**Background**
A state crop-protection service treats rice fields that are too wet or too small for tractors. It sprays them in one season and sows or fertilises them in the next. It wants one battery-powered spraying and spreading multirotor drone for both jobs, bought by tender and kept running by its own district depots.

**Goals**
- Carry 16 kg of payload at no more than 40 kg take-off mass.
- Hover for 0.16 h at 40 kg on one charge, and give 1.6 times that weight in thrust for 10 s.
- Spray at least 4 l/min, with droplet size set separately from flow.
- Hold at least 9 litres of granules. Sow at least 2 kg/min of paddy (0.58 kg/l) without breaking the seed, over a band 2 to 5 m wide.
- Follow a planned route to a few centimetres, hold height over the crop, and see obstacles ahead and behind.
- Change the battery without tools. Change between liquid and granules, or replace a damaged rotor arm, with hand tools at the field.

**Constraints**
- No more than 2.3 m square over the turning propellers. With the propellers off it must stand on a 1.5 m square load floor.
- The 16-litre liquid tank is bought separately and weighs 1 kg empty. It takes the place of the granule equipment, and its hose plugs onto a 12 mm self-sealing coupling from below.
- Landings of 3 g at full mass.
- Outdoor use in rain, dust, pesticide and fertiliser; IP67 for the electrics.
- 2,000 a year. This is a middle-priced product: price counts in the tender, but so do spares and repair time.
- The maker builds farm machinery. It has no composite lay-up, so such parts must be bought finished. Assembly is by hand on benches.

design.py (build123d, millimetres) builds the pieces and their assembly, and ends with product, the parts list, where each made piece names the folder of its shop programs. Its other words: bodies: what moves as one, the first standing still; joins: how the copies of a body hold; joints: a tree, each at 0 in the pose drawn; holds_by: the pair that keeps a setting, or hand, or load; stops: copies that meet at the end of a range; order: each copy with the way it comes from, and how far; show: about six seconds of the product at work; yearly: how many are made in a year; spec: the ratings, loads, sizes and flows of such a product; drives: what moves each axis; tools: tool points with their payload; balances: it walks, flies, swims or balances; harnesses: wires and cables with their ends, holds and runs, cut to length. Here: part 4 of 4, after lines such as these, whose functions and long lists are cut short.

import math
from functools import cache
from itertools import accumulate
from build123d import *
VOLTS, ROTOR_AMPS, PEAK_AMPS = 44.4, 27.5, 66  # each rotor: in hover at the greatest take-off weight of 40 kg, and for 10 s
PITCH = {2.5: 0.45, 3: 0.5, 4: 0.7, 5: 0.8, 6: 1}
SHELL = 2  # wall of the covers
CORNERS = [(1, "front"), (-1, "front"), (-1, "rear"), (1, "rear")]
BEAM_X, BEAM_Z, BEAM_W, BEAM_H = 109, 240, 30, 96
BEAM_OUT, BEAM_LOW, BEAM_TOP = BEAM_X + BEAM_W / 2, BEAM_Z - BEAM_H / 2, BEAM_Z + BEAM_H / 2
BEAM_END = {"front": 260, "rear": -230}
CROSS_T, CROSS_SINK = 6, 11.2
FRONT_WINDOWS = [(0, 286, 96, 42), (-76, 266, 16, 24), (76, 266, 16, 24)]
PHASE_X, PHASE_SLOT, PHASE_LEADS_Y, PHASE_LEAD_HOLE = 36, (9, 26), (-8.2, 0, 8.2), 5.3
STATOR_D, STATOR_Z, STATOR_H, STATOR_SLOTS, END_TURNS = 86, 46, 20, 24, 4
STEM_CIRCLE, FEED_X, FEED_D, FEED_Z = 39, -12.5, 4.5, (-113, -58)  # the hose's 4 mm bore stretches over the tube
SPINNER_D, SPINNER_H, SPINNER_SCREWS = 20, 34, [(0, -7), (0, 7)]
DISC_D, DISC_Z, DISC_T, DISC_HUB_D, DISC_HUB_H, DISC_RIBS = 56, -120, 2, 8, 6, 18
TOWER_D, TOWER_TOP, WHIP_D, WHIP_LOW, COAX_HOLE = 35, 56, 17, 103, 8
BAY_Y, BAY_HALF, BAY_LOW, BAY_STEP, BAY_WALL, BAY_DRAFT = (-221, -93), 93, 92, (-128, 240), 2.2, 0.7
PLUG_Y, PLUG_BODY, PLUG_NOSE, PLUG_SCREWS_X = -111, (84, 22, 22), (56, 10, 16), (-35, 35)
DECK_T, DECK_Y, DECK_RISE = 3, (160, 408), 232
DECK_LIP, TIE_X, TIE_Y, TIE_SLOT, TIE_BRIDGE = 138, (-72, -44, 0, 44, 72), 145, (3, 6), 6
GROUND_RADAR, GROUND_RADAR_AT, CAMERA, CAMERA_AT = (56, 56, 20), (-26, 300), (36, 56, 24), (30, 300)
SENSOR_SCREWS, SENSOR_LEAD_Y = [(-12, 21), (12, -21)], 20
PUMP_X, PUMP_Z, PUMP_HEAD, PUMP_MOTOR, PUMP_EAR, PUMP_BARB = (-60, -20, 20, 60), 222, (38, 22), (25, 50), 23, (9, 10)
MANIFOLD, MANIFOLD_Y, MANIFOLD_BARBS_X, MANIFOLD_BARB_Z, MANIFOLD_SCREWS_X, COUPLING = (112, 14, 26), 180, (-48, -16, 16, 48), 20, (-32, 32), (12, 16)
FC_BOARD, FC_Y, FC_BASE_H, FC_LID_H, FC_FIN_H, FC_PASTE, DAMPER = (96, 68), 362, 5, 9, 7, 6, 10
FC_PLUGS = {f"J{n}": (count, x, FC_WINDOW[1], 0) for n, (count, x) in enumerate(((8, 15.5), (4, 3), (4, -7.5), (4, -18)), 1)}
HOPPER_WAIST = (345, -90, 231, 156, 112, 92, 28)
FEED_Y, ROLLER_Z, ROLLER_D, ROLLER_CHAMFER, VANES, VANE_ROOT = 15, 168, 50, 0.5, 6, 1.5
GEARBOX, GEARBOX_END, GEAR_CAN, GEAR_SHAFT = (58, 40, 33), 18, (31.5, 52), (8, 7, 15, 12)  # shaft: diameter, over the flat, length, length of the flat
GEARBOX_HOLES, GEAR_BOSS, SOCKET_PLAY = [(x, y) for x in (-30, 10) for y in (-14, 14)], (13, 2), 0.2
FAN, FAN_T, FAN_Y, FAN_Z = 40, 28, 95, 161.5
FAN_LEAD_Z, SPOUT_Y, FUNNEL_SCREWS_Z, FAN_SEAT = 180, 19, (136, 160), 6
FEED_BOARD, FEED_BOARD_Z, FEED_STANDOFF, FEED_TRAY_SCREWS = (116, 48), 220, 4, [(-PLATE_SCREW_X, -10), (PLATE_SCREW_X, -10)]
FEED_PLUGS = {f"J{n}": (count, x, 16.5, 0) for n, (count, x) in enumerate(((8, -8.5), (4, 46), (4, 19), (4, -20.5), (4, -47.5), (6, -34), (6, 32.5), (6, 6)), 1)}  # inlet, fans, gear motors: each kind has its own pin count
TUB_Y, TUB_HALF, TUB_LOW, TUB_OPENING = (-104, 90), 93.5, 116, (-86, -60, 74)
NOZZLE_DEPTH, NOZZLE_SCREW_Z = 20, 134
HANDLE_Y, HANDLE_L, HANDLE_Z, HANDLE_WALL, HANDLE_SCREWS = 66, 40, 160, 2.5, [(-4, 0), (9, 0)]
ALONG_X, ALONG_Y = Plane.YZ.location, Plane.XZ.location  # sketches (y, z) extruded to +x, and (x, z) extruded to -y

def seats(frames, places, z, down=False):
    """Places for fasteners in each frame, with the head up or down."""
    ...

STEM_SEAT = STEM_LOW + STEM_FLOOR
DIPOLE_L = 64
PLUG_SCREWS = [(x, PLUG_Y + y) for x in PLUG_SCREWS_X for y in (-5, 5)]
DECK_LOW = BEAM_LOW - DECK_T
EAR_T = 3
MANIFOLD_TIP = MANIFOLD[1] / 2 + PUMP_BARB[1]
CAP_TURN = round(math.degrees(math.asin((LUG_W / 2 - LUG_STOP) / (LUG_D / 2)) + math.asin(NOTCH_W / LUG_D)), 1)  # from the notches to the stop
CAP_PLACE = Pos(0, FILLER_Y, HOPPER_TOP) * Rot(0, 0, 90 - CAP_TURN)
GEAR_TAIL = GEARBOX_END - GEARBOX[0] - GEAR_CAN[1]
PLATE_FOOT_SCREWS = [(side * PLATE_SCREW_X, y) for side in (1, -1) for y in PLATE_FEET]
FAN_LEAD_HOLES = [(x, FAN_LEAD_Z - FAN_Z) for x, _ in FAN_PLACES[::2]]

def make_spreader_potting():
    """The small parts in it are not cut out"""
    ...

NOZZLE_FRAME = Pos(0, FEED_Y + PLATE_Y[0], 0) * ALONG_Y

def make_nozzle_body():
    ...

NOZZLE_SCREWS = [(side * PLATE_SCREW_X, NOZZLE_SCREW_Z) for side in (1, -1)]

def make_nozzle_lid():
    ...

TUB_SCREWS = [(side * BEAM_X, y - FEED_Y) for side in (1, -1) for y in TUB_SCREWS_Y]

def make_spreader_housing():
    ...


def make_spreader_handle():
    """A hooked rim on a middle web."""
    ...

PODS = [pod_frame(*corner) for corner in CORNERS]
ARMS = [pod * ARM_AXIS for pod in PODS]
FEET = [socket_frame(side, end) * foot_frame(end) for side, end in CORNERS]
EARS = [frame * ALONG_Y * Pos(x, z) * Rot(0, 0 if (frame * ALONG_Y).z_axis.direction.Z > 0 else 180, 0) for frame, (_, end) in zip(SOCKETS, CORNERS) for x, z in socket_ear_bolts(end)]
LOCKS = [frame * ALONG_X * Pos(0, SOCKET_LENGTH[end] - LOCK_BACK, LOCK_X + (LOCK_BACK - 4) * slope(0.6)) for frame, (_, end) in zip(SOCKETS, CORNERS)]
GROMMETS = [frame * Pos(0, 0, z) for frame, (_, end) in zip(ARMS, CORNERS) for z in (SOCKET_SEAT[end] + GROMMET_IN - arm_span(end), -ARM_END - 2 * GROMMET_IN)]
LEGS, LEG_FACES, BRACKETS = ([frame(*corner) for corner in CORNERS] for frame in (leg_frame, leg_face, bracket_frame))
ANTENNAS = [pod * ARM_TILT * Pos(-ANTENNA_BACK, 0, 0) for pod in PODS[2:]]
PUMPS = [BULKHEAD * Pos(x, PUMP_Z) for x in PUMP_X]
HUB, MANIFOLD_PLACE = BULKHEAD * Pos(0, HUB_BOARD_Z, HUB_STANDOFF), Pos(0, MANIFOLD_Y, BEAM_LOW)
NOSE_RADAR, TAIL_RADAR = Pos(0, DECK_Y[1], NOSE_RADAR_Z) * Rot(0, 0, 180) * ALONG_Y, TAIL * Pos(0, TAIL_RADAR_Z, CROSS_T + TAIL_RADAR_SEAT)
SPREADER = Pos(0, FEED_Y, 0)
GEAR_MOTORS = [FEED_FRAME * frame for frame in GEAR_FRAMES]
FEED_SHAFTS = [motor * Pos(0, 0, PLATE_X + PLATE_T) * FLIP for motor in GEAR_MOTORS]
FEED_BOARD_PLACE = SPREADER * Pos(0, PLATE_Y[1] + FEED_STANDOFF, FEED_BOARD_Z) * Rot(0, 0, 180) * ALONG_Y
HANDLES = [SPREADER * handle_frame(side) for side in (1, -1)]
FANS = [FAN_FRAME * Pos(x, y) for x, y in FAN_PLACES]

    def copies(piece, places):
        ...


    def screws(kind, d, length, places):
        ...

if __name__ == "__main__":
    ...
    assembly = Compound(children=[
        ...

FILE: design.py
        FEED_BOARD_PLACE * make_spreader_potting(),  # Spreader potting-1
        *screws("button", 3, 6, seats([FEED_BOARD_PLACE], FEED_TRAY_SCREWS, EAR_T - FEED_STANDOFF)),  # Spreader board screw
        SPREADER * make_spreader_housing(),  # Spreader housing-1
        *screws("button", 3, 6, seats([SPREADER], PLATE_FOOT_SCREWS, TUB_LOW, down=True)),  # Floor screw
        *screws("button", 4, 8, seats([SPREADER], TUB_SCREWS, BEAM_LOW - EAR_T, down=True)),  # Spreader screw
        *copies(make_spreader_handle(), HANDLES),  # Spreader handle
        *screws("tapping", 2.9, 9.5, seats([handle * ALONG_X for handle in HANDLES], HANDLE_SCREWS, -SHELL, down=True)),  # Handle screw
        NOZZLE_FRAME * make_nozzle_lid(),  # Nozzle lid-1
        NOZZLE_FRAME * make_nozzle_body(),  # Nozzle body-1
        *screws("button", 3, 6, seats([NOZZLE_FRAME], NOZZLE_SCREWS, SHELL)),  # Nozzle screw
    ])


# ---------------------------------------------------------------- the product

def made(material, finish, *pieces):
    return {piece: {"folder": piece.lower().replace(" ", "_"), "material": material, "finish": finish} for piece in pieces}


def standard(size, *pieces):
    return {piece: {"bought": size, "material": "stainless steel 304", "finish": "stainless steel"} for piece in pieces}


def locked(size, *pieces):
    """Screws that go into tapped metal, and have no lock nut. An adhesive lock would crack the polycarbonate covers."""
    return standard(f"{size} with nylon patch", *pieces)


def unit(name, material, finish, grams, **more):
    return {"bought": name, "material": material, "finish": finish, "grams": grams, **more}


def threads(d, places, z0, z1, male=False):
    return [{"male": male, "d": d, "pitch": PITCH[d], "from": [x, y, z0], "to": [x, y, z1]} for x, y in places]


def names(piece, count=1, k=0):
    """The k-th set of so many copies."""
    return [f"{piece}-{k * count + i + 1}" for i in range(count)]


def put(copies, way, travel):
    return {"put": [copies] if isinstance(copies, str) else copies, "from": list(way), "travel": travel}


def poured(copy):
    return {"put": [copy], "in_place": "poured"}


def group(name, *steps):
    return {"group": name, "steps": [{"put": [steps[0]]}, *steps[1:]]}


def out(frame):
    return frame.z_axis.direction


def at(frame, *point):
    return list((frame * Pos(*point)).position)


def corner_piece(piece, k):
    return f"{CORNERS[k][1].capitalize()} {piece}-{k % 2 + 1}"


def propeller(k):
    return f"Propeller {'CW' if k % 2 else 'CCW'}-{k // 2 + 1}"


def bearing(kind, *numbers):
    return [f"{kind} bearing {part} ring-{n}" for n in numbers for part in ("outer", "inner")]


UP, DOWN, RIGHT, LEFT, FORE, AFT = (0, 0, 1), (0, 0, -1), (1, 0, 0), (-1, 0, 0), (0, 1, 0), (0, -1, 0)
BLACK, ANODISED, RED = "#1e1f22 plastic", "black anodised", "#b81c34 plastic"
BATTERY = "lithium polymer flight battery 12S 44.4 V 22 Ah in a hard case, with protection board, thermistor and CAN"
ATOMIZER = "sealed brushless motor 20 x 34, 44.4 V 20 W 16000 rpm, with driver and Hall sensors"
PUMP = "peristaltic pump 24 V 12 W 1.4 l/min, brushless gear motor 15:1 with Hall encoder, IP67"
GEAR_MOTOR = "worm gear motor 24 V 60 rpm, 1 N m, 58 x 40, shaft 8 mm, Hall encoder, IP67"
DUCT_FAN = "ducted axial fan 40 x 40 x 28 with brushless motor, 24 V 8 W 18000 rpm, IP67"
OUTRUNNER = "frameless brushless outrunner motor 8620, 24 slots, 28 magnets, 90 KV, 44.4 V 2800 W"

PIECES = {
    **made("aluminium 6061-T6", ANODISED, "Right beam", "Left beam", "Front arm", "Rear arm", "Leg bracket", "Leg sleeve", "Skid", "Stator hub", "Pressure plate"),
    **made("aluminium 6061-T6", "aluminium", "Bearing spacer", "Shaft collar"),
    **made("aluminium 6061-T6", "#c8203c anodised", "Motor bell"),
    **made("PA6-GF30", RED, "Spreader handle"),
    **made("aluminium 6063-T6", ANODISED, "Heat sink"),
    **made("aluminium 7075-T6", ANODISED, "Front crossbeam", "Tail crossbeam"),
    **made("aluminium 5052-H32", ANODISED, "Nose deck", "Hopper cradle", "Roller motor plate", "Mixer motor plate", "Fan guard"),
    **made("aluminium A380", "black paint", "Front arm socket", "Rear arm socket"),
    **made("aluminium A380", "grey paint", "Motor mount", "Clamp cap", "Controller lid"),
    **made("stainless steel 420", "stainless steel", "Rotor shaft"),
    **made("stainless steel 303", "stainless steel", "Feeder shaft"),
    **made("stainless steel 316", "stainless steel", "Feed tube"),
    **made("PA6-GF30", BLACK, "Front leg half A", "Front leg half B", "Rear leg half A", "Rear leg half B", "Atomizer stem", "Battery bay", "Controller base", "Right feeder half", "Left feeder half"),
    **made("PA6", BLACK, "Pod bumper"),
    **made("PC", RED, "Pod top", "Pod bowl"),
    **made("PC", "white plastic", "Pod window"),
    **made("PC-ABS", BLACK, "Nose cover", "Tail cover", "Hub tray", "Spreader tray"),
    **made("ASA", BLACK, "Antenna base", "Antenna foot", "Radome"),
    **made("acetal (POM)", BLACK, "Atomizer disc"),
    **made("acetal (POM)", "white plastic", "Roller section", "Mixer cross"),
    **made("HDPE", "white plastic", "Hopper", "Hopper foot"),
    **made("PP", "white plastic", "Filler cap"),
    **made("PP-GF30", BLACK, "Spreader housing", "Air funnel", "Nozzle lid", "Nozzle body"),
    **made("foam", "black foam", "Arm grommet", "Cap gasket"),
    **made("silicone", "grey rubber", "Thermal pad", "Lead grommet"),
    **made("FR4", "green plastic", "Speed controller", "Hub board", "Flight controller", "Spreader board"),
    **locked("ISO10642 M5x20", "Cage screw"),
    **locked("ISO4762 M6x50", "Leg bolt"),
    **locked("ISO4762 M5x45", "Bracket screw"),
    **standard("ISO4762 M5x40", "Pinch bolt"),
    **standard("ISO4762 M5x16", "Socket bolt"),
    **locked("ISO4762 M5x8", "Lock screw"),
    **locked("ISO4762 M4x25", "Clamp screw"),
    **locked("ISO4762 M4x10", "Motor screw"),
    **locked("ISO4762 M3x8", "Bumper screw"),
    **standard("ISO7380 M4x35", "Skid bolt"),
    **locked("ISO7380 M4x25", "Plate screw"),
    **locked("ISO7380 M4x8", "Bay screw", "Tail screw", "Deck screw", "Nose screw", "Cradle screw", "Gearbox screw", "Spreader screw"),
    **locked("ISO7380 M3x12", "Sink screw", "Hub screw", "Case screw"),
    **locked("ISO7380 M3x8", "Battery socket screw", "Sensor screw", "Pump screw", "Manifold screw"),
    **locked("ISO7380 M3x6", "Chin screw", "Nose radar screw", "Funnel screw", "Spreader board screw", "Floor screw", "Nozzle screw"),
    **locked("ISO7380 M2.5x6", "Atomizer screw"),
    **standard("TAPPING 2.9x13", "Pod screw", "Antenna screw", "Tail radar screw"),
    **standard("TAPPING 2.9x9.5", "Stem screw", "Feeder screw", "Post screw", "Guard screw", "Handle screw"),
    **standard("ISO7040 M5", "Socket nut", "Pinch nut"),
    **standard("ISO10511 M4", "Skid nut", "Disc nut", "Damper nut"),
    **{f"{kind} bearing {part} ring": {"bought": f"BEARING {size}"} for kind, size in (("Rotor", 6001), ("Feeder", 6801)) for part in ("outer", "inner")},
    **standard("ISO4035 M12x1 with thread lock", "Shaft nut"),
    **standard("CLINCH M5", "Cradle nut"),
    **standard("ISO2338 4x10", "Plate dowel"),
    "Leg washer": unit("large washer ISO7093 M6, 18 x 1.6", "stainless steel 304", "stainless steel", 2.8),
    "Hopper screw": unit("knurled thumb screw M5 x 10, with collar, head 20 x 11.5", "stainless steel 304", "stainless steel", 16, threads=threads(5, [(0, 0)], 0, -10, True)),
    **{f"{place} potting": unit("two-part silicone potting compound, clear", "silicone", "clear", grams) for place, grams in (("Pod", 43), ("Hub", 108))},
    **{f"{place} potting": unit("two-part polyurethane potting compound, clear, 60 Shore A", "polyurethane rubber", "clear", grams) for place, grams in (("Controller", 5), ("Spreader", 58))},
    "Case vent": unit("self-adhesive vent membrane on a polyester backing, 10 mm, IP67", "PET", "white plastic", 0.1),
    "Lip seal": unit("rotary shaft seal 12 x 19 x 5, nbr", "rubber NBR", "black rubber", 1),
    **{f"{use} grommet": unit("U edge strip 2.5 x 4 for 2 mm sheet, cut to length", "rubber EPDM", "black rubber", grams) for use, grams in (("Arm window", 2), ("Battery lead", 1.2), ("Radar lead", 0.6))},
    "Wiper brush": unit("nylon strip brush 16 x 4, stainless back 5 high", "PA6", BLACK, 8),
    "Damper": unit("rubber buffer mount 10 x 10 M4, two studs 10 mm", "rubber NR on steel studs", "black rubber", 4,
                   threads=threads(4, [(0, 0)], 0, -DAMPER, True) + threads(4, [(0, 0)], DAMPER, 2 * DAMPER, True)),
    "Motor stator": unit(OUTRUNNER, "copper on silicon steel", "copper", 540),
    "Magnet ring": unit(OUTRUNNER, "steel and NdFeB", "nickel", 190),
    "Propeller CCW": unit("carbon propeller 36 x 11.5 inch CCW", "carbon composite", BLACK, 230),
    "Propeller CW": unit("carbon propeller 36 x 11.5 inch CW", "carbon composite", BLACK, 230),
    "Atomizer motor": unit(ATOMIZER, "aluminium", ANODISED, 42, threads=threads(2.5, SPINNER_SCREWS, STEM_SEAT, STEM_SEAT + 5)),
    "Atomizer motor shaft": unit(ATOMIZER, "stainless steel", "stainless steel", 10, threads=threads(4, [(0, 0)], DISC_Z + 1, DISC_Z - 6, True)),
    "RTK antenna": unit("GNSS L1/L2 helix antenna 28 x 56 with solder pads", "FR4", "copper", 18),
    "Radio antenna": unit("915 MHz helical dipole antenna 13 x 64 with solder pads", "brass", "brass", 9),
    "Battery": unit(BATTERY, "PC-ABS", "#c4c8cc plastic", 7260),
    "Corner guard": unit(BATTERY, "TPU", "black rubber", 10),
    "Battery socket": unit("sealed blade battery connector 60 V 200 A, 350 A for 30 s, with four 8 mm bullet sockets and three data pins on an M8 socket", "PA6-GF30 V0", BLACK, 110,
                           threads=threads(3, PLUG_SCREWS, BAY_STEP[1], BAY_STEP[1] - 8)),
    "Obstacle radar": unit("sealed millimetre-wave obstacle radar 24 V 2 W, CAN", "PC", "#6c7076 plastic", 60),
    "Terrain radar": unit("sealed terrain radar 24 V 2 W, CAN", "PC", BLACK, 75, threads=threads(3, SENSOR_SCREWS, 0, -7)),
    "Camera": unit("sealed optical-flow camera 24 V 2 W, CAN", "PC", BLACK, 50, threads=threads(3, SENSOR_SCREWS, 0, -7)),
    "Pump": unit(PUMP, "acetal (POM)", BLACK, 115),
    "Pump rollers": unit(PUMP, "acetal (POM)", "white plastic", 10),
    "Manifold": unit("four-way hose manifold with a self-sealing quick coupling", "acetal (POM)", BLACK, 55, threads=threads(3, [(x, 0) for x in MANIFOLD_SCREWS_X], 0, 7)),
    "Gear motor": unit(GEAR_MOTOR, "zinc alloy", "zinc alloy", 350, threads=threads(4, GEARBOX_HOLES, 0, -7)),
    "Gear motor shaft": unit(GEAR_MOTOR, "steel", "steel", 14),
    "Fan frame": unit(DUCT_FAN, "PBT-GF30", BLACK, 28),
    "Fan wheel": unit(DUCT_FAN, "PBT-GF30", "dark grey plastic", 17),
}

# Each driven axis: its frame, the copies that turn, the motor's two parts, rated and peak N m, and rpm
AXES = {
    **{f"rotor {k + 1}": (PODS[k], [propeller(k), *names("Plate screw", 4, k), *names("Rotor bearing inner ring", 2, k),
                                    *(f"{piece}-{k + 1}" for piece in ("Motor bell", "Rotor shaft", "Shaft collar", "Bearing spacer", "Shaft nut", "Pressure plate"))],
                          f"Motor stator-{k + 1}", f"Magnet ring-{k + 1}", 4.5, 8, 3500) for k in range(4)},
    **{f"atomizer {n}": (PODS[n - 1] * Pos(0, 0, STEM_SEAT), [f"Atomizer disc-{n}", f"Disc nut-{n}"], f"Atomizer motor-{n}", f"Atomizer motor shaft-{n}", 0.01, 0.03, 16000) for n in range(1, 5)},
    **{f"pump {n}": (PUMPS[n - 1], [], f"Pump-{n}", f"Pump rollers-{n}", 0.2, 0.4, 400) for n in range(1, 5)},
    **{name: (FEED_SHAFTS[k], [f"Feeder shaft-{k + 1}", *names("Feeder bearing inner ring", 2, k), *wheels], f"Gear motor-{k + 1}", f"Gear motor shaft-{k + 1}", 1, 2.5, 60)
       for k, (name, wheels) in enumerate([("feed roller", names("Roller section", 4)), ("rear mixer", names("Mixer cross", 4)), ("front mixer", names("Mixer cross", 4, 1))])},
    **{f"fan {n}": (FANS[n - 1], [], f"Fan frame-{n}", f"Fan wheel-{n}", 0.003, 0.006, 18000) for n in range(1, 9)},
}

JOINS = [
    *([f"{a}-{n}", f"{b}-{n}", how] for n in range(1, 5) for a, b, how in (
        ("Motor stator", "Stator hub", "glue"), ("Magnet ring", "Motor bell", "glue"), ("Rotor shaft", "Motor bell", "press"), ("Feed tube", "Atomizer stem", "glue"),
        ("Thermal pad", "Heat sink", "glue"), ("Lead grommet", "Motor mount", "glue"), ("Pod potting", "Speed controller", "glue"))),
    *([copy, holder, how] for k in range(4) for piece, holder, how in (
        ("Rotor bearing outer ring", f"Stator hub-{k + 1}", "press"), ("Pod window", f"Pod top-{k + 1}", "glue"),
        ("Arm grommet", corner_piece("arm", k), "press")) for copy in names(piece, 2, k)),
    *([corner_piece("arm", k), holder, "clamp"] for k in range(4) for holder in (corner_piece("arm socket", k), f"Motor mount-{k + 1}")),
    *([corner_piece("leg half A", k), corner_piece("leg half B", k), "weld"] for k in range(4)),  # a vibration weld, drawn without its melt rib
    *([f"{a}-{n}", f"{b}-{n}", how] for n in (1, 2) for a, b, how in (
        ("Antenna base", "Rear arm", "clamp"), ("Radome", "Antenna base", "glue"), ("RTK antenna", "Antenna base", "glue"), ("Radio antenna", "Antenna foot", "glue"))),
    *([f"{piece}-{n + 1}", f"{'Left' if n % 2 else 'Right'} feeder half-1", "press"] for n in range(6) for piece in ("Lip seal", "Feeder bearing outer ring")),  # seals are drawn at their fitted size
    *([copy, f"{half} feeder half-1", "press"] for k, half in enumerate(("Right", "Left")) for copy in names("Plate dowel", 2, k)),
    *([copy, f"Hopper cradle-{k + 1}", "press"] for k in range(2) for copy in names("Cradle nut", 2, k)),
    *([copy, "Hopper-1", "weld"] for copy in names("Hopper foot", 2)),  # a hot-gas weld, drawn without its bead
    ["Hub potting-1", "Hub board-1", "glue"], *(["Spreader potting-1", f"Spreader {piece}-1", "glue"] for piece in ("tray", "board")),
    *([f"Controller {piece}-1", "Flight controller-1", "glue"] for piece in ("lid", "base")), ["Controller potting-1", "Controller lid-1", "glue"],  # the case's rims are bedded in the same paste
    ["Case vent-1", "Controller base-1", "glue"],
    *([copy, "Battery-1", "glue"] for copy in names("Corner guard", 4)),  # they come fixed on the bought pack
    ["Nozzle body-1", "Nozzle lid-1", "weld"],  # a vibration weld, drawn without its melt rib
    ["Cap gasket-1", "Filler cap-1", "press"],
    ["Battery-1", "Battery bay-1", "snap"],  # the pack's sprung latches, which its release bar draws in, are drawn rigid
]


def socket_steps(k):
    outward, across, nuts = out(FEET[k]), FEET[k].y_axis.direction, names("Socket nut", 4, k)
    return [put(corner_piece("arm socket", k), outward, 40), put(names("Socket bolt", 4, k), -outward, 60),
            *({"put": nuts[i::2], "path": [list(outward * 11), list(across * way * 30)]} for i, way in enumerate((-1, 1)))]


def gear_steps(n, corners):
    """Two welded legs are pushed onto a skid, and bolted on as one."""
    outboard, steps = out(LEG_FACES[corners[0]]), []
    for k in corners:
        steps += [group(f"leg {k + 1}", corner_piece("leg half A", k), put(corner_piece("leg half B", k), -out(LEGS[k]), 30)), put(f"@leg {k + 1}", LEGS[k].x_axis.direction, 60),
                  put(names("Skid bolt", 1, k), outboard, 45), put(names("Skid nut", 1, k), -outboard, 15)]
    return [group(f"gear {n}", f"Skid-{n}", *steps), put(f"@gear {n}", outboard, 60),
            *(put([copy for k in corners for copy in names(piece, 2, k)], outboard, 55) for piece in ("Leg sleeve", "Leg washer", "Leg bolt"))]


def arm_steps(k):
    """An arm is built and tried on the bench with its pod, loom and antennas, and comes off again as one."""
    along, (inner, outer), top = out(ARMS[k]), names("Arm grommet", 2, k), out(EARS[2 * k])
    return [group(f"arm {k + 1}", corner_piece("arm", k), put(outer, along, 60), put(inner, -along, 40), *pod_steps(k), *(antenna_steps(k - 1) if CORNERS[k][1] == "rear" else [])),
            put(f"@arm {k + 1}", along, 110), put(names("Lock screw", 1, k), out(LOCKS[k]), 15), put(names("Pinch bolt", 2, k), top, 45), put(names("Pinch nut", 2, k), -top, 20)]


def antenna_steps(n):
    top = out(ANTENNAS[n - 1])
    return [put(f"Antenna base-{n}", top, 40), put(f"RTK antenna-{n}", top, 20), put(f"Radome-{n}", top, 80),
            group(f"whip {n}", f"Antenna foot-{n}", put(f"Radio antenna-{n}", top, 110)), put(f"@whip {n}", -top, 40), put(names("Antenna screw", 2, n - 1), -top, 120)]


def pod_steps(k):
    n, outward = k + 1, out(ARMS[k])
    return [
        group(f"bell {n}", f"Motor bell-{n}", put(f"Magnet ring-{n}", DOWN, 50), put(f"Rotor shaft-{n}", UP, 80), put(f"Shaft collar-{n}", DOWN, 65)),
        group(f"motor {n}", f"Stator hub-{n}", put(bearing("Rotor", 2 * n), UP, 20), put(f"Bearing spacer-{n}", DOWN, 50), put(bearing("Rotor", 2 * n - 1), DOWN, 25),
              put(f"Motor stator-{n}", UP, 40), put(f"@bell {n}", UP, 70), put(f"Shaft nut-{n}", DOWN, 15)),
        group(f"shell {n}", f"Pod top-{n}", put(names("Pod window", 2, k), DOWN, 30)),
        group(f"drive {n}", f"Motor mount-{n}", put(f"Lead grommet-{n}", DOWN, 30), put(f"@shell {n}", UP, 50),
              put(f"@motor {n}", UP, 30), put(names("Motor screw", 4, k), DOWN, 35), put(f"Heat sink-{n}", DOWN, 30), put(f"Thermal pad-{n}", DOWN, 20),
              put(f"Speed controller-{n}", DOWN, 30), put(names("Sink screw", 4, k), DOWN, 25)),
        put(f"@drive {n}", UP, 60), put(f"Clamp cap-{n}", DOWN, 30), put(names("Clamp screw", 4, k), DOWN, 30), poured(f"Pod potting-{n}"),
        put(f"Pod bumper-{n}", outward, 60), put(names("Bumper screw", 2, k), outward, 45),
        group(f"atomizer {n}", f"Atomizer stem-{n}", put(f"Feed tube-{n}", UP, 70), put([f"Atomizer motor-{n}", f"Atomizer motor shaft-{n}"], UP, 90),
              put(names("Atomizer screw", 2, k), DOWN, 20), put(f"Atomizer disc-{n}", DOWN, 20), put(f"Disc nut-{n}", DOWN, 15),
              put(f"Pod bowl-{n}", UP, 20), put(names("Stem screw", 3, k), UP, 60)),
        put(f"@atomizer {n}", DOWN, 60), put(names("Pod screw", 4, k), DOWN, 50),
    ]


def feeder_half_steps(half, way, numbers):
    return group(half.lower(), f"{half}-1", put([f"Lip seal-{n}" for n in numbers], way, 20), put(bearing("Feeder", *numbers), way, 20),
                 put(names("Plate dowel", 2, numbers[0] - 1), way, 15))


def gear_motors(*numbers):
    return [f"{part}-{n}" for n in numbers for part in ("Gear motor", "Gear motor shaft")]


ORDER = [
    group("right side", "Right beam-1", *socket_steps(0), *socket_steps(3), put(["Arm window grommet-1", *names("Battery lead grommet", 4)[::2]], LEFT, 15)),
    group("left side", "Left beam-1", *socket_steps(1), *socket_steps(2), put(["Arm window grommet-2", *names("Battery lead grommet", 4)[1::2], *names("Radar lead grommet", 2)], RIGHT, 15)),
    {"put": ["Front crossbeam-1"]}, put("@right side", AFT, 30), put("@left side", AFT, 30), put(names("Cage screw", 8), FORE, 30),
    put("Tail crossbeam-1", AFT, 30), put(names("Cage screw", 8, 1), AFT, 30),
    put(names("Leg bracket", 2), FORE, 30), put(names("Bracket screw", 6), FORE, 50), put(names("Leg bracket", 2, 1), AFT, 30), put(names("Bracket screw", 6, 1), AFT, 50),
    *gear_steps(1, (0, 3)), *gear_steps(2, (1, 2)),
    put(names("Pump", 4) + names("Pump rollers", 4), AFT, 70), put(names("Pump screw", 8), AFT, 40),
    group("hub", "Hub board-1", put("Hub tray-1", FORE, 30), poured("Hub potting-1")), put("@hub", AFT, 50), put(names("Hub screw", 4), AFT, 30),
    group("controller", "Controller base-1", put("Flight controller-1", UP, 20), put("Controller lid-1", UP, 20), put(names("Case screw", 4), DOWN, 20),
          poured("Controller potting-1"), put("Case vent-1", DOWN, 10)),
    group("deck", "Nose deck-1", put(["Terrain radar-1", "Camera-1"], DOWN, 20), put(names("Sensor screw", 4), UP, 20), put(names("Damper", 4), UP, 20), put(names("Damper nut", 4, 1), DOWN, 20),
          put("@controller", UP, 50), put(names("Damper nut", 4), UP, 30), put("Obstacle radar-1", FORE, 20), put(names("Nose radar screw", 2), FORE, 30),
          put("Manifold-1", UP, 40), put(names("Manifold screw", 2), DOWN, 20)),
    put("@deck", DOWN, 70), put(names("Deck screw", 4), DOWN, 20),
    group("tail", "Tail cover-1", put("Obstacle radar-2", FORE, 70), put(names("Tail radar screw", 2), FORE, 60)), put("@tail", AFT, 70), put(names("Tail screw", 4), AFT, 70),
    group("bay", "Battery bay-1", put("Battery socket-1", DOWN, 180), put(names("Battery socket screw", 4), UP, 60)), put("@bay", UP, 240), put(names("Bay screw", 4), UP, 20),
    *(step for k in range(4) for step in arm_steps(k)),
    feeder_half_steps("Right feeder half", RIGHT, (1, 3, 5)), feeder_half_steps("Left feeder half", LEFT, (2, 4, 6)),
    group("roller", "Feeder shaft-1", *(put(copy, RIGHT, 110) for copy in names("Roller section", 4))),
    *(group(f"mixer {k + 1}", f"Feeder shaft-{k + 2}", *(put(copy, LEFT, 110) for copy in names("Mixer cross", 4, k))) for k in range(2)),
    group("roller drive", "Roller motor plate-1", put(gear_motors(1), RIGHT, 30), put(names("Gearbox screw", 4), LEFT, 20)),
    group("mixer drives", "Mixer motor plate-1", put(gear_motors(2, 3), LEFT, 30), put(names("Gearbox screw", 12)[4:], RIGHT, 20)),
    group("housing", "Spreader housing-1", *(step for k, handle in enumerate(HANDLES) for step in (
        put(names("Spreader handle", 1, k), out(handle * ALONG_X), 30), put(names("Handle screw", 2, k), -out(handle * ALONG_X), 20)))),
    group("spreader board", "Spreader tray-1", put("Spreader board-1", FORE, 30), poured("Spreader potting-1")),
    group("nozzles", "Nozzle lid-1", put("Nozzle body-1", AFT, 20)),
    group("spreader", "@right feeder half", put("@roller", LEFT, 70), put("@mixer 1", LEFT, 70), put("@mixer 2", LEFT, 70), put("Wiper brush-1", LEFT, 100),
          put("@left feeder half", LEFT, 70), put(names("Feeder screw", 4), LEFT, 60),
          put("@roller drive", RIGHT, 30), put(names("Post screw", 3), RIGHT, 45), put("@mixer drives", LEFT, 30), put(names("Post screw", 3, 1), LEFT, 45),
          put("Air funnel-1", FORE, 80), put(names("Funnel screw", 4), FORE, 70),
          *(put([f"Fan frame-{n}", f"Fan wheel-{n}"], FORE, 40) for n in range(1, 9)), put("Fan guard-1", FORE, 20), put(names("Guard screw", 4), FORE, 20),
          put("@spreader board", UP, 70), put(names("Spreader board screw", 2), FORE, 40),
          put("@housing", DOWN, 90), put(names("Floor screw", 4), DOWN, 20), put("@nozzles", DOWN, 40), put(names("Nozzle screw", 2), AFT, 60)),
    put("@spreader", DOWN, 180), put(names("Spreader screw", 4), DOWN, 20),
    *(step for k in range(2) for step in (group(f"cradle {k + 1}", f"Hopper cradle-{k + 1}", put(names("Cradle nut", 2, k), DOWN, 10)), put(f"@cradle {k + 1}", UP, 30))),
    put(names("Cradle screw", 4), UP, 20), put("Nose cover-1", UP, 160), put(names("Nose screw", 2) + names("Chin screw", 2), UP, 20),
    group("hopper", "Hopper-1", put(names("Hopper foot", 2), DOWN, 30)), put("@hopper", UP, 130),
    *({"put": names("Hopper screw", 2, k), "path": [[0, 0, 10.5], [side * 50, 0, 0]]} for k, side in enumerate((1, -1))),
    group("cap", "Filler cap-1", put("Cap gasket-1", DOWN, 20)), put("@cap", UP, 20) | {"turn": {"at": list(CAP_PLACE.position), "axis": list(UP), "angle": CAP_TURN}},
    put(["Battery-1", *names("Corner guard", 4)], UP, 380),
    put([propeller(k) for k in range(4)], UP, 30), put(names("Pressure plate", 4), UP, 20), put(names("Plate screw", 16), UP, 35),
]

# ---------------------------------------------------------------- wiring

# VBAT, 44.4 V, 110 A in loaded hover and 265 A for 10 s: battery (with its own switch; it reports its cells and warmth over the bus), socket,
# a pair of AWG6 for each side, hub board, XT90 and AWG10 to each speed controller.
# Each speed controller drives its rotor over three AWG10 leads, makes 12 V for its gates alone, and passes VBAT to its atomizer through a 2 A fuse.
# +24V, 3 A: converter on the hub board, for four pumps (speed in, Hall pulses out), three radars and the camera.
# +24P, 4 A: second converter on the hub board, for the spreader board: eight fans on switches, three gear motors on bridges, with Hall encoders.
# The flight controller runs on either converter, through diodes. Each board makes its own 3.3 V.
# Each converter has a 5 A fuse ahead of it; the hub's outputs, each sensor and each pair of fans have a resettable one.
# One CAN bus joins the flight controller to the speed controllers alone, and carries the ground station's stop; a second serves all else.
BUS_NETS, ROTOR_NETS = ["+24V", "CANH", "CANL", "GND"], ["ROTH", "ROTL", "GND"]
HUB_COPY, FC_COPY, FEED_COPY = "Hub board-1", "Flight controller-1", "Spreader board-1"
WINDOW_LEAD_X, WINDOW_LEAD_Y, LABEL = FRONT_WINDOWS[2][0], BEAM_END["front"] + CROSS_T / 2, "numbered label"


def on_side(side, *points):
    return [[side * x, y, z] for x, y, z in points]


def covered(cover, *via):
    return {"via": list(via), "cover": cover} if cover else list(via)


def plug(board, ref, **more):
    return {"board": board, "ref": ref, **more}


def lead(copy, spot, way, by="lead", **more):
    return {"on": copy, "by": by, "at": list(spot), "out": list(way), **more}


def stuck(by, copy, spot, way):
    return {"by": by, "on": copy, "at": list(spot), "along": list(way)}


def deck_tie(x, d):
    return {"tie": "Nose deck-1", "at": [x, TIE_Y, DECK_RISE + d / 2], "along": list(FORE)}


def wires(nets, amps, colours="red yellow blue black", size="AWG26", a="a", b="b", ways=range(1, 9)):
    return [[net, f"{a}.{k + 1}", f"{b}.{ways[k]}", f"{size} {colour}", amps if colour in ("red", "black") else 0.02] for k, (net, colour) in enumerate(zip(nets, colours.split()))]


def loom(name, after, a, b, via, conductors, cover="twisted", **holds):
    """A harness with two ends."""
    return {"name": name, "after": after, "ends": {"a": a, "b": b}, "holds": holds, "runs": [covered(cover, "a", *via, "b")], "wires": conductors}


def coax_run(end, length, mast, way):
    """From the post round the groove in the clip, and in through the hole in the arm's side."""
    points = [(0, 1.5, 28), (0, 5.5, 21.3), (0, 13, 17.5), (0, 19, 10.5), (0, 20.5, 3), (0, 16.5, -3), (-6, 11, -7), (-25, 7, -4)]
    return {"via": [end, length, *(at(mast, x, way * y, way * z) for x, y, z in points), "mast"], "dressed": True}


def arm_harness(k):
    """Power, bus and spray hose from the nose to a pod; the rear arms take the antennas' coaxes too."""
    n, (side, end), pod, along = k + 1, CORNERS[k], PODS[k], list(out(ARMS[k]))
    rear, esc, pump, later = end == "rear", f"Speed controller-{n}", (2, 1, 0, 3)[k], {"after": f"Pinch nut-{2 * n}"}
    inward = list(Vector(0, 0, -0.6) - pod.x_axis.direction)
    ends = {"power": plug(HUB_COPY, f"J1{n}", **later), "bus": plug(HUB_COPY, f"J2{n}", **later),
            "plus": plug(esc, "J1", out=inward), "minus": plug(esc, "J2", out=inward), "esc": plug(esc, "J3"),
            "nozzle": lead(f"Feed tube-{n}", at(pod, FEED_X, 0, FEED_Z[1]), UP, "fitting"),
            "pump": lead(f"Pump-{pump + 1}", at(PUMPS[pump], side * PUMP_BARB[0], -6, PUMP_HEAD[1] + PUMP_BARB[1]), AFT, "fitting", **later)}
    holds = {name: {"by": f"Arm grommet-{2 * k + i + 1}", "at": list(GROMMETS[2 * k + i].position), "along": along} for i, name in enumerate(("root", "tip"))}
    holds["tie"] = deck_tie(side * TIE_X[3 + rear], 12.5) | later
    inboard = [208, *on_side(side, (110, 34, 239), (90, 62, 241), (73, 105, 241))] if rear else [198, *on_side(side, (110, 110, 243), (88, 92, 253), (66, 90, 257), (48, 104, 251), (44, 128, 241))]
    runs = [["plus", 71, at(pod, -30, -7, -14), "tip"], ["minus", 71, at(pod, -30, 7, -14), "tip"], covered("twisted", "esc", 98, at(pod, -8, -15, -26), at(pod, -24, -12, -22), at(pod, -40, -12, -6), "tip"),
            ["nozzle", 118, at(pod, -8, 0, -36), at(pod, -16, 0, -17), at(pod, -35, 0, -8), at(pod, -48, 0, 6), "tip"], covered("ties", "root", *inboard, "tie"),
            ["tie", 96, "power"], covered("twisted", "tie", 122, "bus"), ["tie", 90, "pump"]]
    cables = [{"kind": "silicone hose 6x4", "d": 6, "from": "pump", "to": "nozzle"}]
    if rear:
        mast = ANTENNAS[k - 2]
        ends |= {"helix": lead(f"RTK antenna-{k - 1}", at(mast, 0, 0, TOWER_TOP), -out(mast), "solder"), "rtk": plug(FC_COPY, f"J{8 - k}", exit=[-side, 0, 0], **later),
                 "whip": lead(f"Radio antenna-{k - 1}", at(mast, 0, 0, SHELL + DIPOLE_L - WHIP_LOW), out(mast), "solder"), "radio": plug(FC_COPY, f"J{10 - k}", exit=[-side, 0, 0], **later)}
        holds |= {"mast": {"at": at(mast, -60, 0, 0), "along": along}, "window": stuck("glue", "Front crossbeam-1", (side * WINDOW_LEAD_X, WINDOW_LEAD_Y, 255.5), FORE) | later}
        runs += [covered("ties", "tip", 490, "mast", 106, "root"), coax_run("helix", 126, mast, 1), coax_run("whip", 108, mast, -1),
                 ["tie", 126, *on_side(side, (80, 215, 248)), "window"],
                 ["window", 120, *on_side(side, (26, 330, 228)), "rtk"], ["window", 125, *on_side(side, (20, 330, 228)), "radio"]]
        cables += [{"kind": "coax", "d": 1.13, "from": a, "to": b} for a, b in (("helix", "rtk"), ("whip", "radio"))]
    else:
        runs.append(covered("ties", "tip", 490, "root"))
    return {"name": f"Arm {n}", "after": f"Clamp screw-{4 * n}", "ends": ends, "holds": holds, "runs": runs, "cables": cables,
            "wires": [["VBAT", "plus.1", "power.2", "AWG10 silicone red", ROTOR_AMPS], ["GND", "minus.1", "power.1", "AWG10 silicone black", ROTOR_AMPS],
                      *wires(ROTOR_NETS, 0.02, "yellow blue black", a="esc", b="bus")]}


def pod_looms(k):
    """The phase leads drop through the board's holes, and are soldered from below."""
    n, pod, esc = k + 1, PODS[k], f"Speed controller-{k + 1}"
    return [*(loom(f"Phase {p}{n}", f"Sink screw-{4 * n}", lead(f"Motor stator-{n}", at(pod, PHASE_X, -y, STATOR_Z - END_TURNS), DOWN), plug(esc, f"J{5 + i}", out=list(UP)), [47],
                   [[f"PHASE_{p}", "a.1", "b.1", f"AWG10 silicone {colour}", 32]], None) for i, (p, y, colour) in enumerate(zip("ABC", PHASE_LEADS_Y, ("red", "yellow", "black")))),
            loom(f"Atomizer {n}", f"Clamp screw-{4 * n}", lead(f"Atomizer motor-{n}", at(pod, 0, 0, STEM_SEAT + SPINNER_H), UP), plug(esc, "J4"),
                 [125, at(pod, 2, 0, -44), at(pod, 22, 0, -28), at(pod, 22, 20, -24), at(pod, 2, 20, -28)], wires(["SPRAY", "SPIN", "TACH", "GND"], 0.5, size="AWG24"))]


def battery_loom(n, side):
    """The hub's own leads, soldered and potted on the bench; they are tied in the beam at both ends. The left pair takes the pack's bus along."""
    later, face, z = {"after": "Bay screw-4"}, PLUG_Y + PLUG_BODY[1] / 2, BAY_STEP[1] - PLUG_BODY[2] / 2
    ends = {"a": lead("Battery socket-1", (side * 27, face, z), FORE, "bullet", row=list(UP), pitch=11, amps=150, mm2=16, **later), "b": plug(HUB_COPY, f"J{n}")}
    holds = {name: {"tie": f"{'Right' if side > 0 else 'Left'} beam-1", "at": [side * 105, y, 252], "along": list(FORE), **later} for name, y in (("rear", -42), ("front", 168))}
    runs = [["a", 115, *on_side(side, (42, -72, 237), (80, -72, 256)), "rear"], covered("ties", "rear", 212, "front"), ["front", 110, *on_side(side, (94, 190, 258), (65, 212, 272)), "b"]]
    conductors = wires(["VBAT", "GND"], 2 * ROTOR_AMPS, "red black", "AWG6 silicone")
    if side < 0:
        ends |= {"pack": lead("Battery socket-1", (0, face, z), FORE, "M8 3", **later), "bus": plug(HUB_COPY, "J6", **later)}
        runs += [covered("twisted", "pack", 125, [-20, -55, 238], [-80, -58, 256], "rear"), covered("twisted", "front", 115, [-90, 186, 265], [-60, 215, 298], "bus")]
        conductors += wires(BUS_NETS[1:], 0.02, "yellow blue black", a="pack", b="bus")
    return {"name": f"Battery {n}", "after": HUB_COPY, "ends": ends, "holds": holds, "runs": runs, "wires": conductors}


def suction_hose(k):
    inlet = at(PUMPS[k], math.copysign(PUMP_BARB[0], -PUMP_X[k]), -6, PUMP_HEAD[1] + PUMP_BARB[1])
    return {"name": f"Suction {k + 1}", "after": "Deck screw-4", "runs": [["a", 32, "b"]], "cables": [{"kind": "silicone hose 6x4", "d": 6, "from": "a", "to": "b"}],
            "ends": {"a": lead("Manifold-1", at(MANIFOLD_PLACE, MANIFOLD_BARBS_X[k], MANIFOLD_TIP, MANIFOLD_BARB_Z), FORE, "fitting"), "b": lead(f"Pump-{k + 1}", inlet, AFT, "fitting")}}


def before_plug(ref, way=22):
    """A point in front of one of the spreader board's plugs."""
    return at(FEED_BOARD_PLACE, *FEED_PLUGS[ref][1:3], way)


def fan_loom(k):
    """Two fans, one above the other; a dab of silicone seals their leads in the funnel's wall."""
    x, y = FAN_LEAD_HOLES[k][0], FEED_Y + FAN_Y
    return {"name": f"Fans {k + 1}", "after": f"Fan frame-{2 * k + 2}",
            "ends": {"b": plug(FEED_COPY, f"J{k + 2}", fitted_in_place=True, keyed=LABEL, after="Spreader board screw-2"),
                     **{end: lead(f"Fan frame-{2 * k + i + 1}", at(FANS[2 * k + i], 0, 0, FAN_T), AFT) for i, end in enumerate(("low", "top"))}},
            "holds": {"fork": {"at": [x, y - 10, FAN_LEAD_Z - 1], "along": list(FORE)}, "seal": stuck("glue", "Air funnel-1", (x, y - 18, FAN_LEAD_Z - 1), FORE)},
            "runs": [["low", 48, [x + 2, y - 5, 150], [x + 2, y - 4, 171], "fork"], ["top", 12, "fork", 8, "seal", 90, [x, 89, 186], [x, 99, 193], [x, 106, 215], before_plug(f"J{k + 2}"), "b"]],
            "wires": [wire for i, end in enumerate(("low", "top")) for wire in wires([f"OUT{k + 1}", f"FAN{2 * k + i + 1}"], 0.35, "red black", a=end, ways=(2 * i + 1, 2 * i + 2))]}


def gear_loom(n, way, via, **tapes):
    plate = "Roller motor plate-1" if n == 1 else "Mixer motor plate-1"
    can = Vector(at(GEAR_MOTORS[n - 1], GEAR_TAIL + 8, 0, -GEARBOX[2] / 2)) + Vector(way) * GEAR_CAN[0] / 2
    return loom(f"Gear motor {n}", "Spreader board screw-2", lead(f"Gear motor-{n}", can, way), plug(FEED_COPY, f"J{n + 5}", keyed=LABEL), via,
                wires([f"M{n}A", f"M{n}B", "+3V3", "GND", f"HALL{n}A", f"HALL{n}B"], 0.5, "red black orange brown yellow green"), **{name: stuck("tape", plate, *tape) for name, tape in tapes.items()})


HARNESSES = [
    battery_loom(1, 1), battery_loom(2, -1), *(arm_harness(k) for k in range(4)), *(harness for k in range(4) for harness in pod_looms(k)),
    *(loom(f"Pump {n}", "Hub screw-4", lead(f"Pump-{n}", at(PUMPS[n - 1], 0, 12, PUMP_HEAD[1]), AFT), plug(HUB_COPY, f"J3{n}", keyed=LABEL), [48], wires([f"OUT{n}", f"PUMP{n}", f"TACH{n}", "GND"], 0.5))
      for n in range(1, 5)),
    *(suction_hose(k) for k in range(4)),
    loom("Controller", "Deck screw-4", plug(HUB_COPY, "J3"), plug(FC_COPY, "J1"), [65, [64, 228, 292], [75, 240, 282], "window", 135, [40, 315, 258], [16, 338, 238]],
         wires(["OUT5>+24V", *BUS_NETS[1:], "OUT7>+24P", *ROTOR_NETS], 0.4, "red yellow blue black red white green black"),
         window=stuck("glue", "Front crossbeam-1", (WINDOW_LEAD_X, WINDOW_LEAD_Y, 276.5), FORE)),
    *(loom(name, "Damper nut-4", lead(f"{name}-1", (x, y + SENSOR_LEAD_Y, DECK_LOW), UP), plug(FC_COPY, f"J{n}", keyed=LABEL), [80, [x / 2, 318, 215], [FC_PLUGS[f"J{n}"][1], 333, 234]],
           wires([f"OUT{n}", *BUS_NETS[1:]], 0.1))
      for name, (x, y), n in (("Camera", CAMERA_AT, 2), ("Terrain radar", GROUND_RADAR_AT, 4))),
    loom("Nose radar", "Nose radar screw-2", lead("Obstacle radar-1", at(NOSE_RADAR, 0, 6, 0), AFT), plug(FC_COPY, "J3", keyed=LABEL), [95, [0, 393, 230], [-5, 352, 236]], wires(["OUT3", *BUS_NETS[1:]], 0.1)),
    loom("Tail radar", "Tail screw-4", lead("Obstacle radar-2", TAIL_RADAR.position, FORE), plug(HUB_COPY, "J4"),
         [95, [-20, -238, 262], "tail", 595, [-94, -213, 223], [-BEAM_X, -185, 222], [-BEAM_X, 175, 222], [-94, 205, 223], [-85, 224, 245], [-72, 229, 287]], wires(["OUT6", *BUS_NETS[1:]], 0.1),
         tail=stuck("tape", "Tail crossbeam-1", (-60, BEAM_END["rear"] + 1.7, 250), LEFT)),
    loom("Payload", "Spreader screw-4", plug(HUB_COPY, "J5"), plug(FEED_COPY, "J1"), [115, "tie", 55, before_plug("J1")],  # blind plugs seal the inlet's two spare ways
         wires(["+24P>+24V", "+24P>+24V", *BUS_NETS[1:], "GND"], 2, "red red yellow blue black black", "AWG24", ways=(1, 5, 2, 3, 4, 8)), "braid", tie=deck_tie(0, 6)),
    *(fan_loom(k) for k in range(4)),
    gear_loom(1, UP, [102, [66, -55, 204], "tape", 145, [64, 68, 220], [65, 98, 226], before_plug("J6")], tape=((58.5, FEED_Y, 200), FORE)),
    gear_loom(2, FORE, [34, "low", 66, "high", 155, [-62, 30, 234], [-64, 70, 232], [-64, 98, 232], before_plug("J7")], low=((-58.5, FEED_Y, 150), UP), high=((-58.5, FEED_Y, 215), UP)),
    gear_loom(3, FORE, [80, "tape", 145, [-63, 72, 220], [-64, 99, 223], [-30, 112, 226], before_plug("J8")], tape=((-58.5, 68, 190), UP)),
]

product = {
    "name": "Agricultural spraying and spreading quadcopter drone",
    "yearly": 2000,
    "pieces": PIECES,
    "bodies": {"airframe": [], "filler cap": ["Filler cap-1", "Cap gasket-1"], **{name: [moving, *carried] for name, (_, carried, _, moving, *_) in AXES.items()}},
    "joins": JOINS,
    "joints": [{"name": name, "type": "hinge", "on": "airframe", "moves": name, "at": list(frame.position), "axis": list(out(frame))} for name, (frame, *_) in AXES.items()]
    + [{"name": "filler cap", "type": "hinge", "on": "airframe", "moves": "filler cap", "at": list(CAP_PLACE.position), "axis": list(UP), "range": [0, CAP_TURN], "holds_by": ["Cap gasket-1", "Hopper-1"]}],
    "stops": [{"joint": "filler cap", "at": 0, "between": ["Filler cap-1", "Hopper-1"]}],
    "drives": [{"joint": name, "by": [fixed, moving], "rated": rated, "peak": peak, "speed": 6 * rpm, "brake": False} for name, (_, _, fixed, moving, rated, peak, rpm) in AXES.items()],
    # The airframe's rating, which the 16 litre liquid tank uses in full. The hopper holds 6.5 kg of paddy or 12 kg of compound fertiliser
    "tools": [{"on": "Hopper-1", "at": [0, FEED_Y, HOPPER_WAIST[0]], "payload_kg": 16}],
    "balances": True,
    "order": ORDER,
    "harnesses": HARNESSES,
    "show": [{"move": {**{f"rotor {k + 1}": (-1) ** k * 360 * rotor for k in range(4)},
                       **{name: 360 * air for name in AXES if name.startswith(("fan", "atomizer"))},
                       **{name: 360 * feed for name in AXES if name.startswith("pump") or name.endswith("mixer")}, "feed roller": -360 * feed},
              "seconds": seconds, "steady": True} for seconds, rotor, air, feed in ((1.5, 2, 0, 0), (1.5, 6, 4, 0), (3, 15, 12, 3))],
    # Mass, an estimate: 16 kg without battery, less the 1 kg liquid tank, with the 7.3 kg battery and 3.5 kg for the spreader
    # IP67 by potted boards and sealed plugs, but not yet at the arms' XT90 power plugs, which a sealed connector must replace; the covers only shed and drain water. The watts are those at take-off, and fall as the load is spread
    "spec": {"grams": 25800, "volts": 44.4, "watts": 4900, "run_hours": 0.16, "ip": 67, "use": "outdoor, wet", "rpm": 2400,
             "flows": [*({"of": "air", "bar": 0.005, "in": at(FANS[k], 0, 0, FAN_T + 5), "out": at(NOZZLE_FRAME, 25, 50, NOZZLE_DEPTH / 2), "bore": 8} for k in (0, 2)),
                       {"of": "water", "bar": 0.5, "in": at(MANIFOLD_PLACE, 0, 0, 2 - COUPLING[1]), "out": at(MANIFOLD_PLACE, MANIFOLD_BARBS_X[0], MANIFOLD_TIP - 2, MANIFOLD_BARB_Z), "bore": 2.5},
                       {"of": "water", "bar": 0.5, "in": at(PODS[0], FEED_X, 0, FEED_Z[1] - 2), "out": at(PODS[0], FEED_X, 0, FEED_Z[0] + 2), "bore": 2.5}]},
}
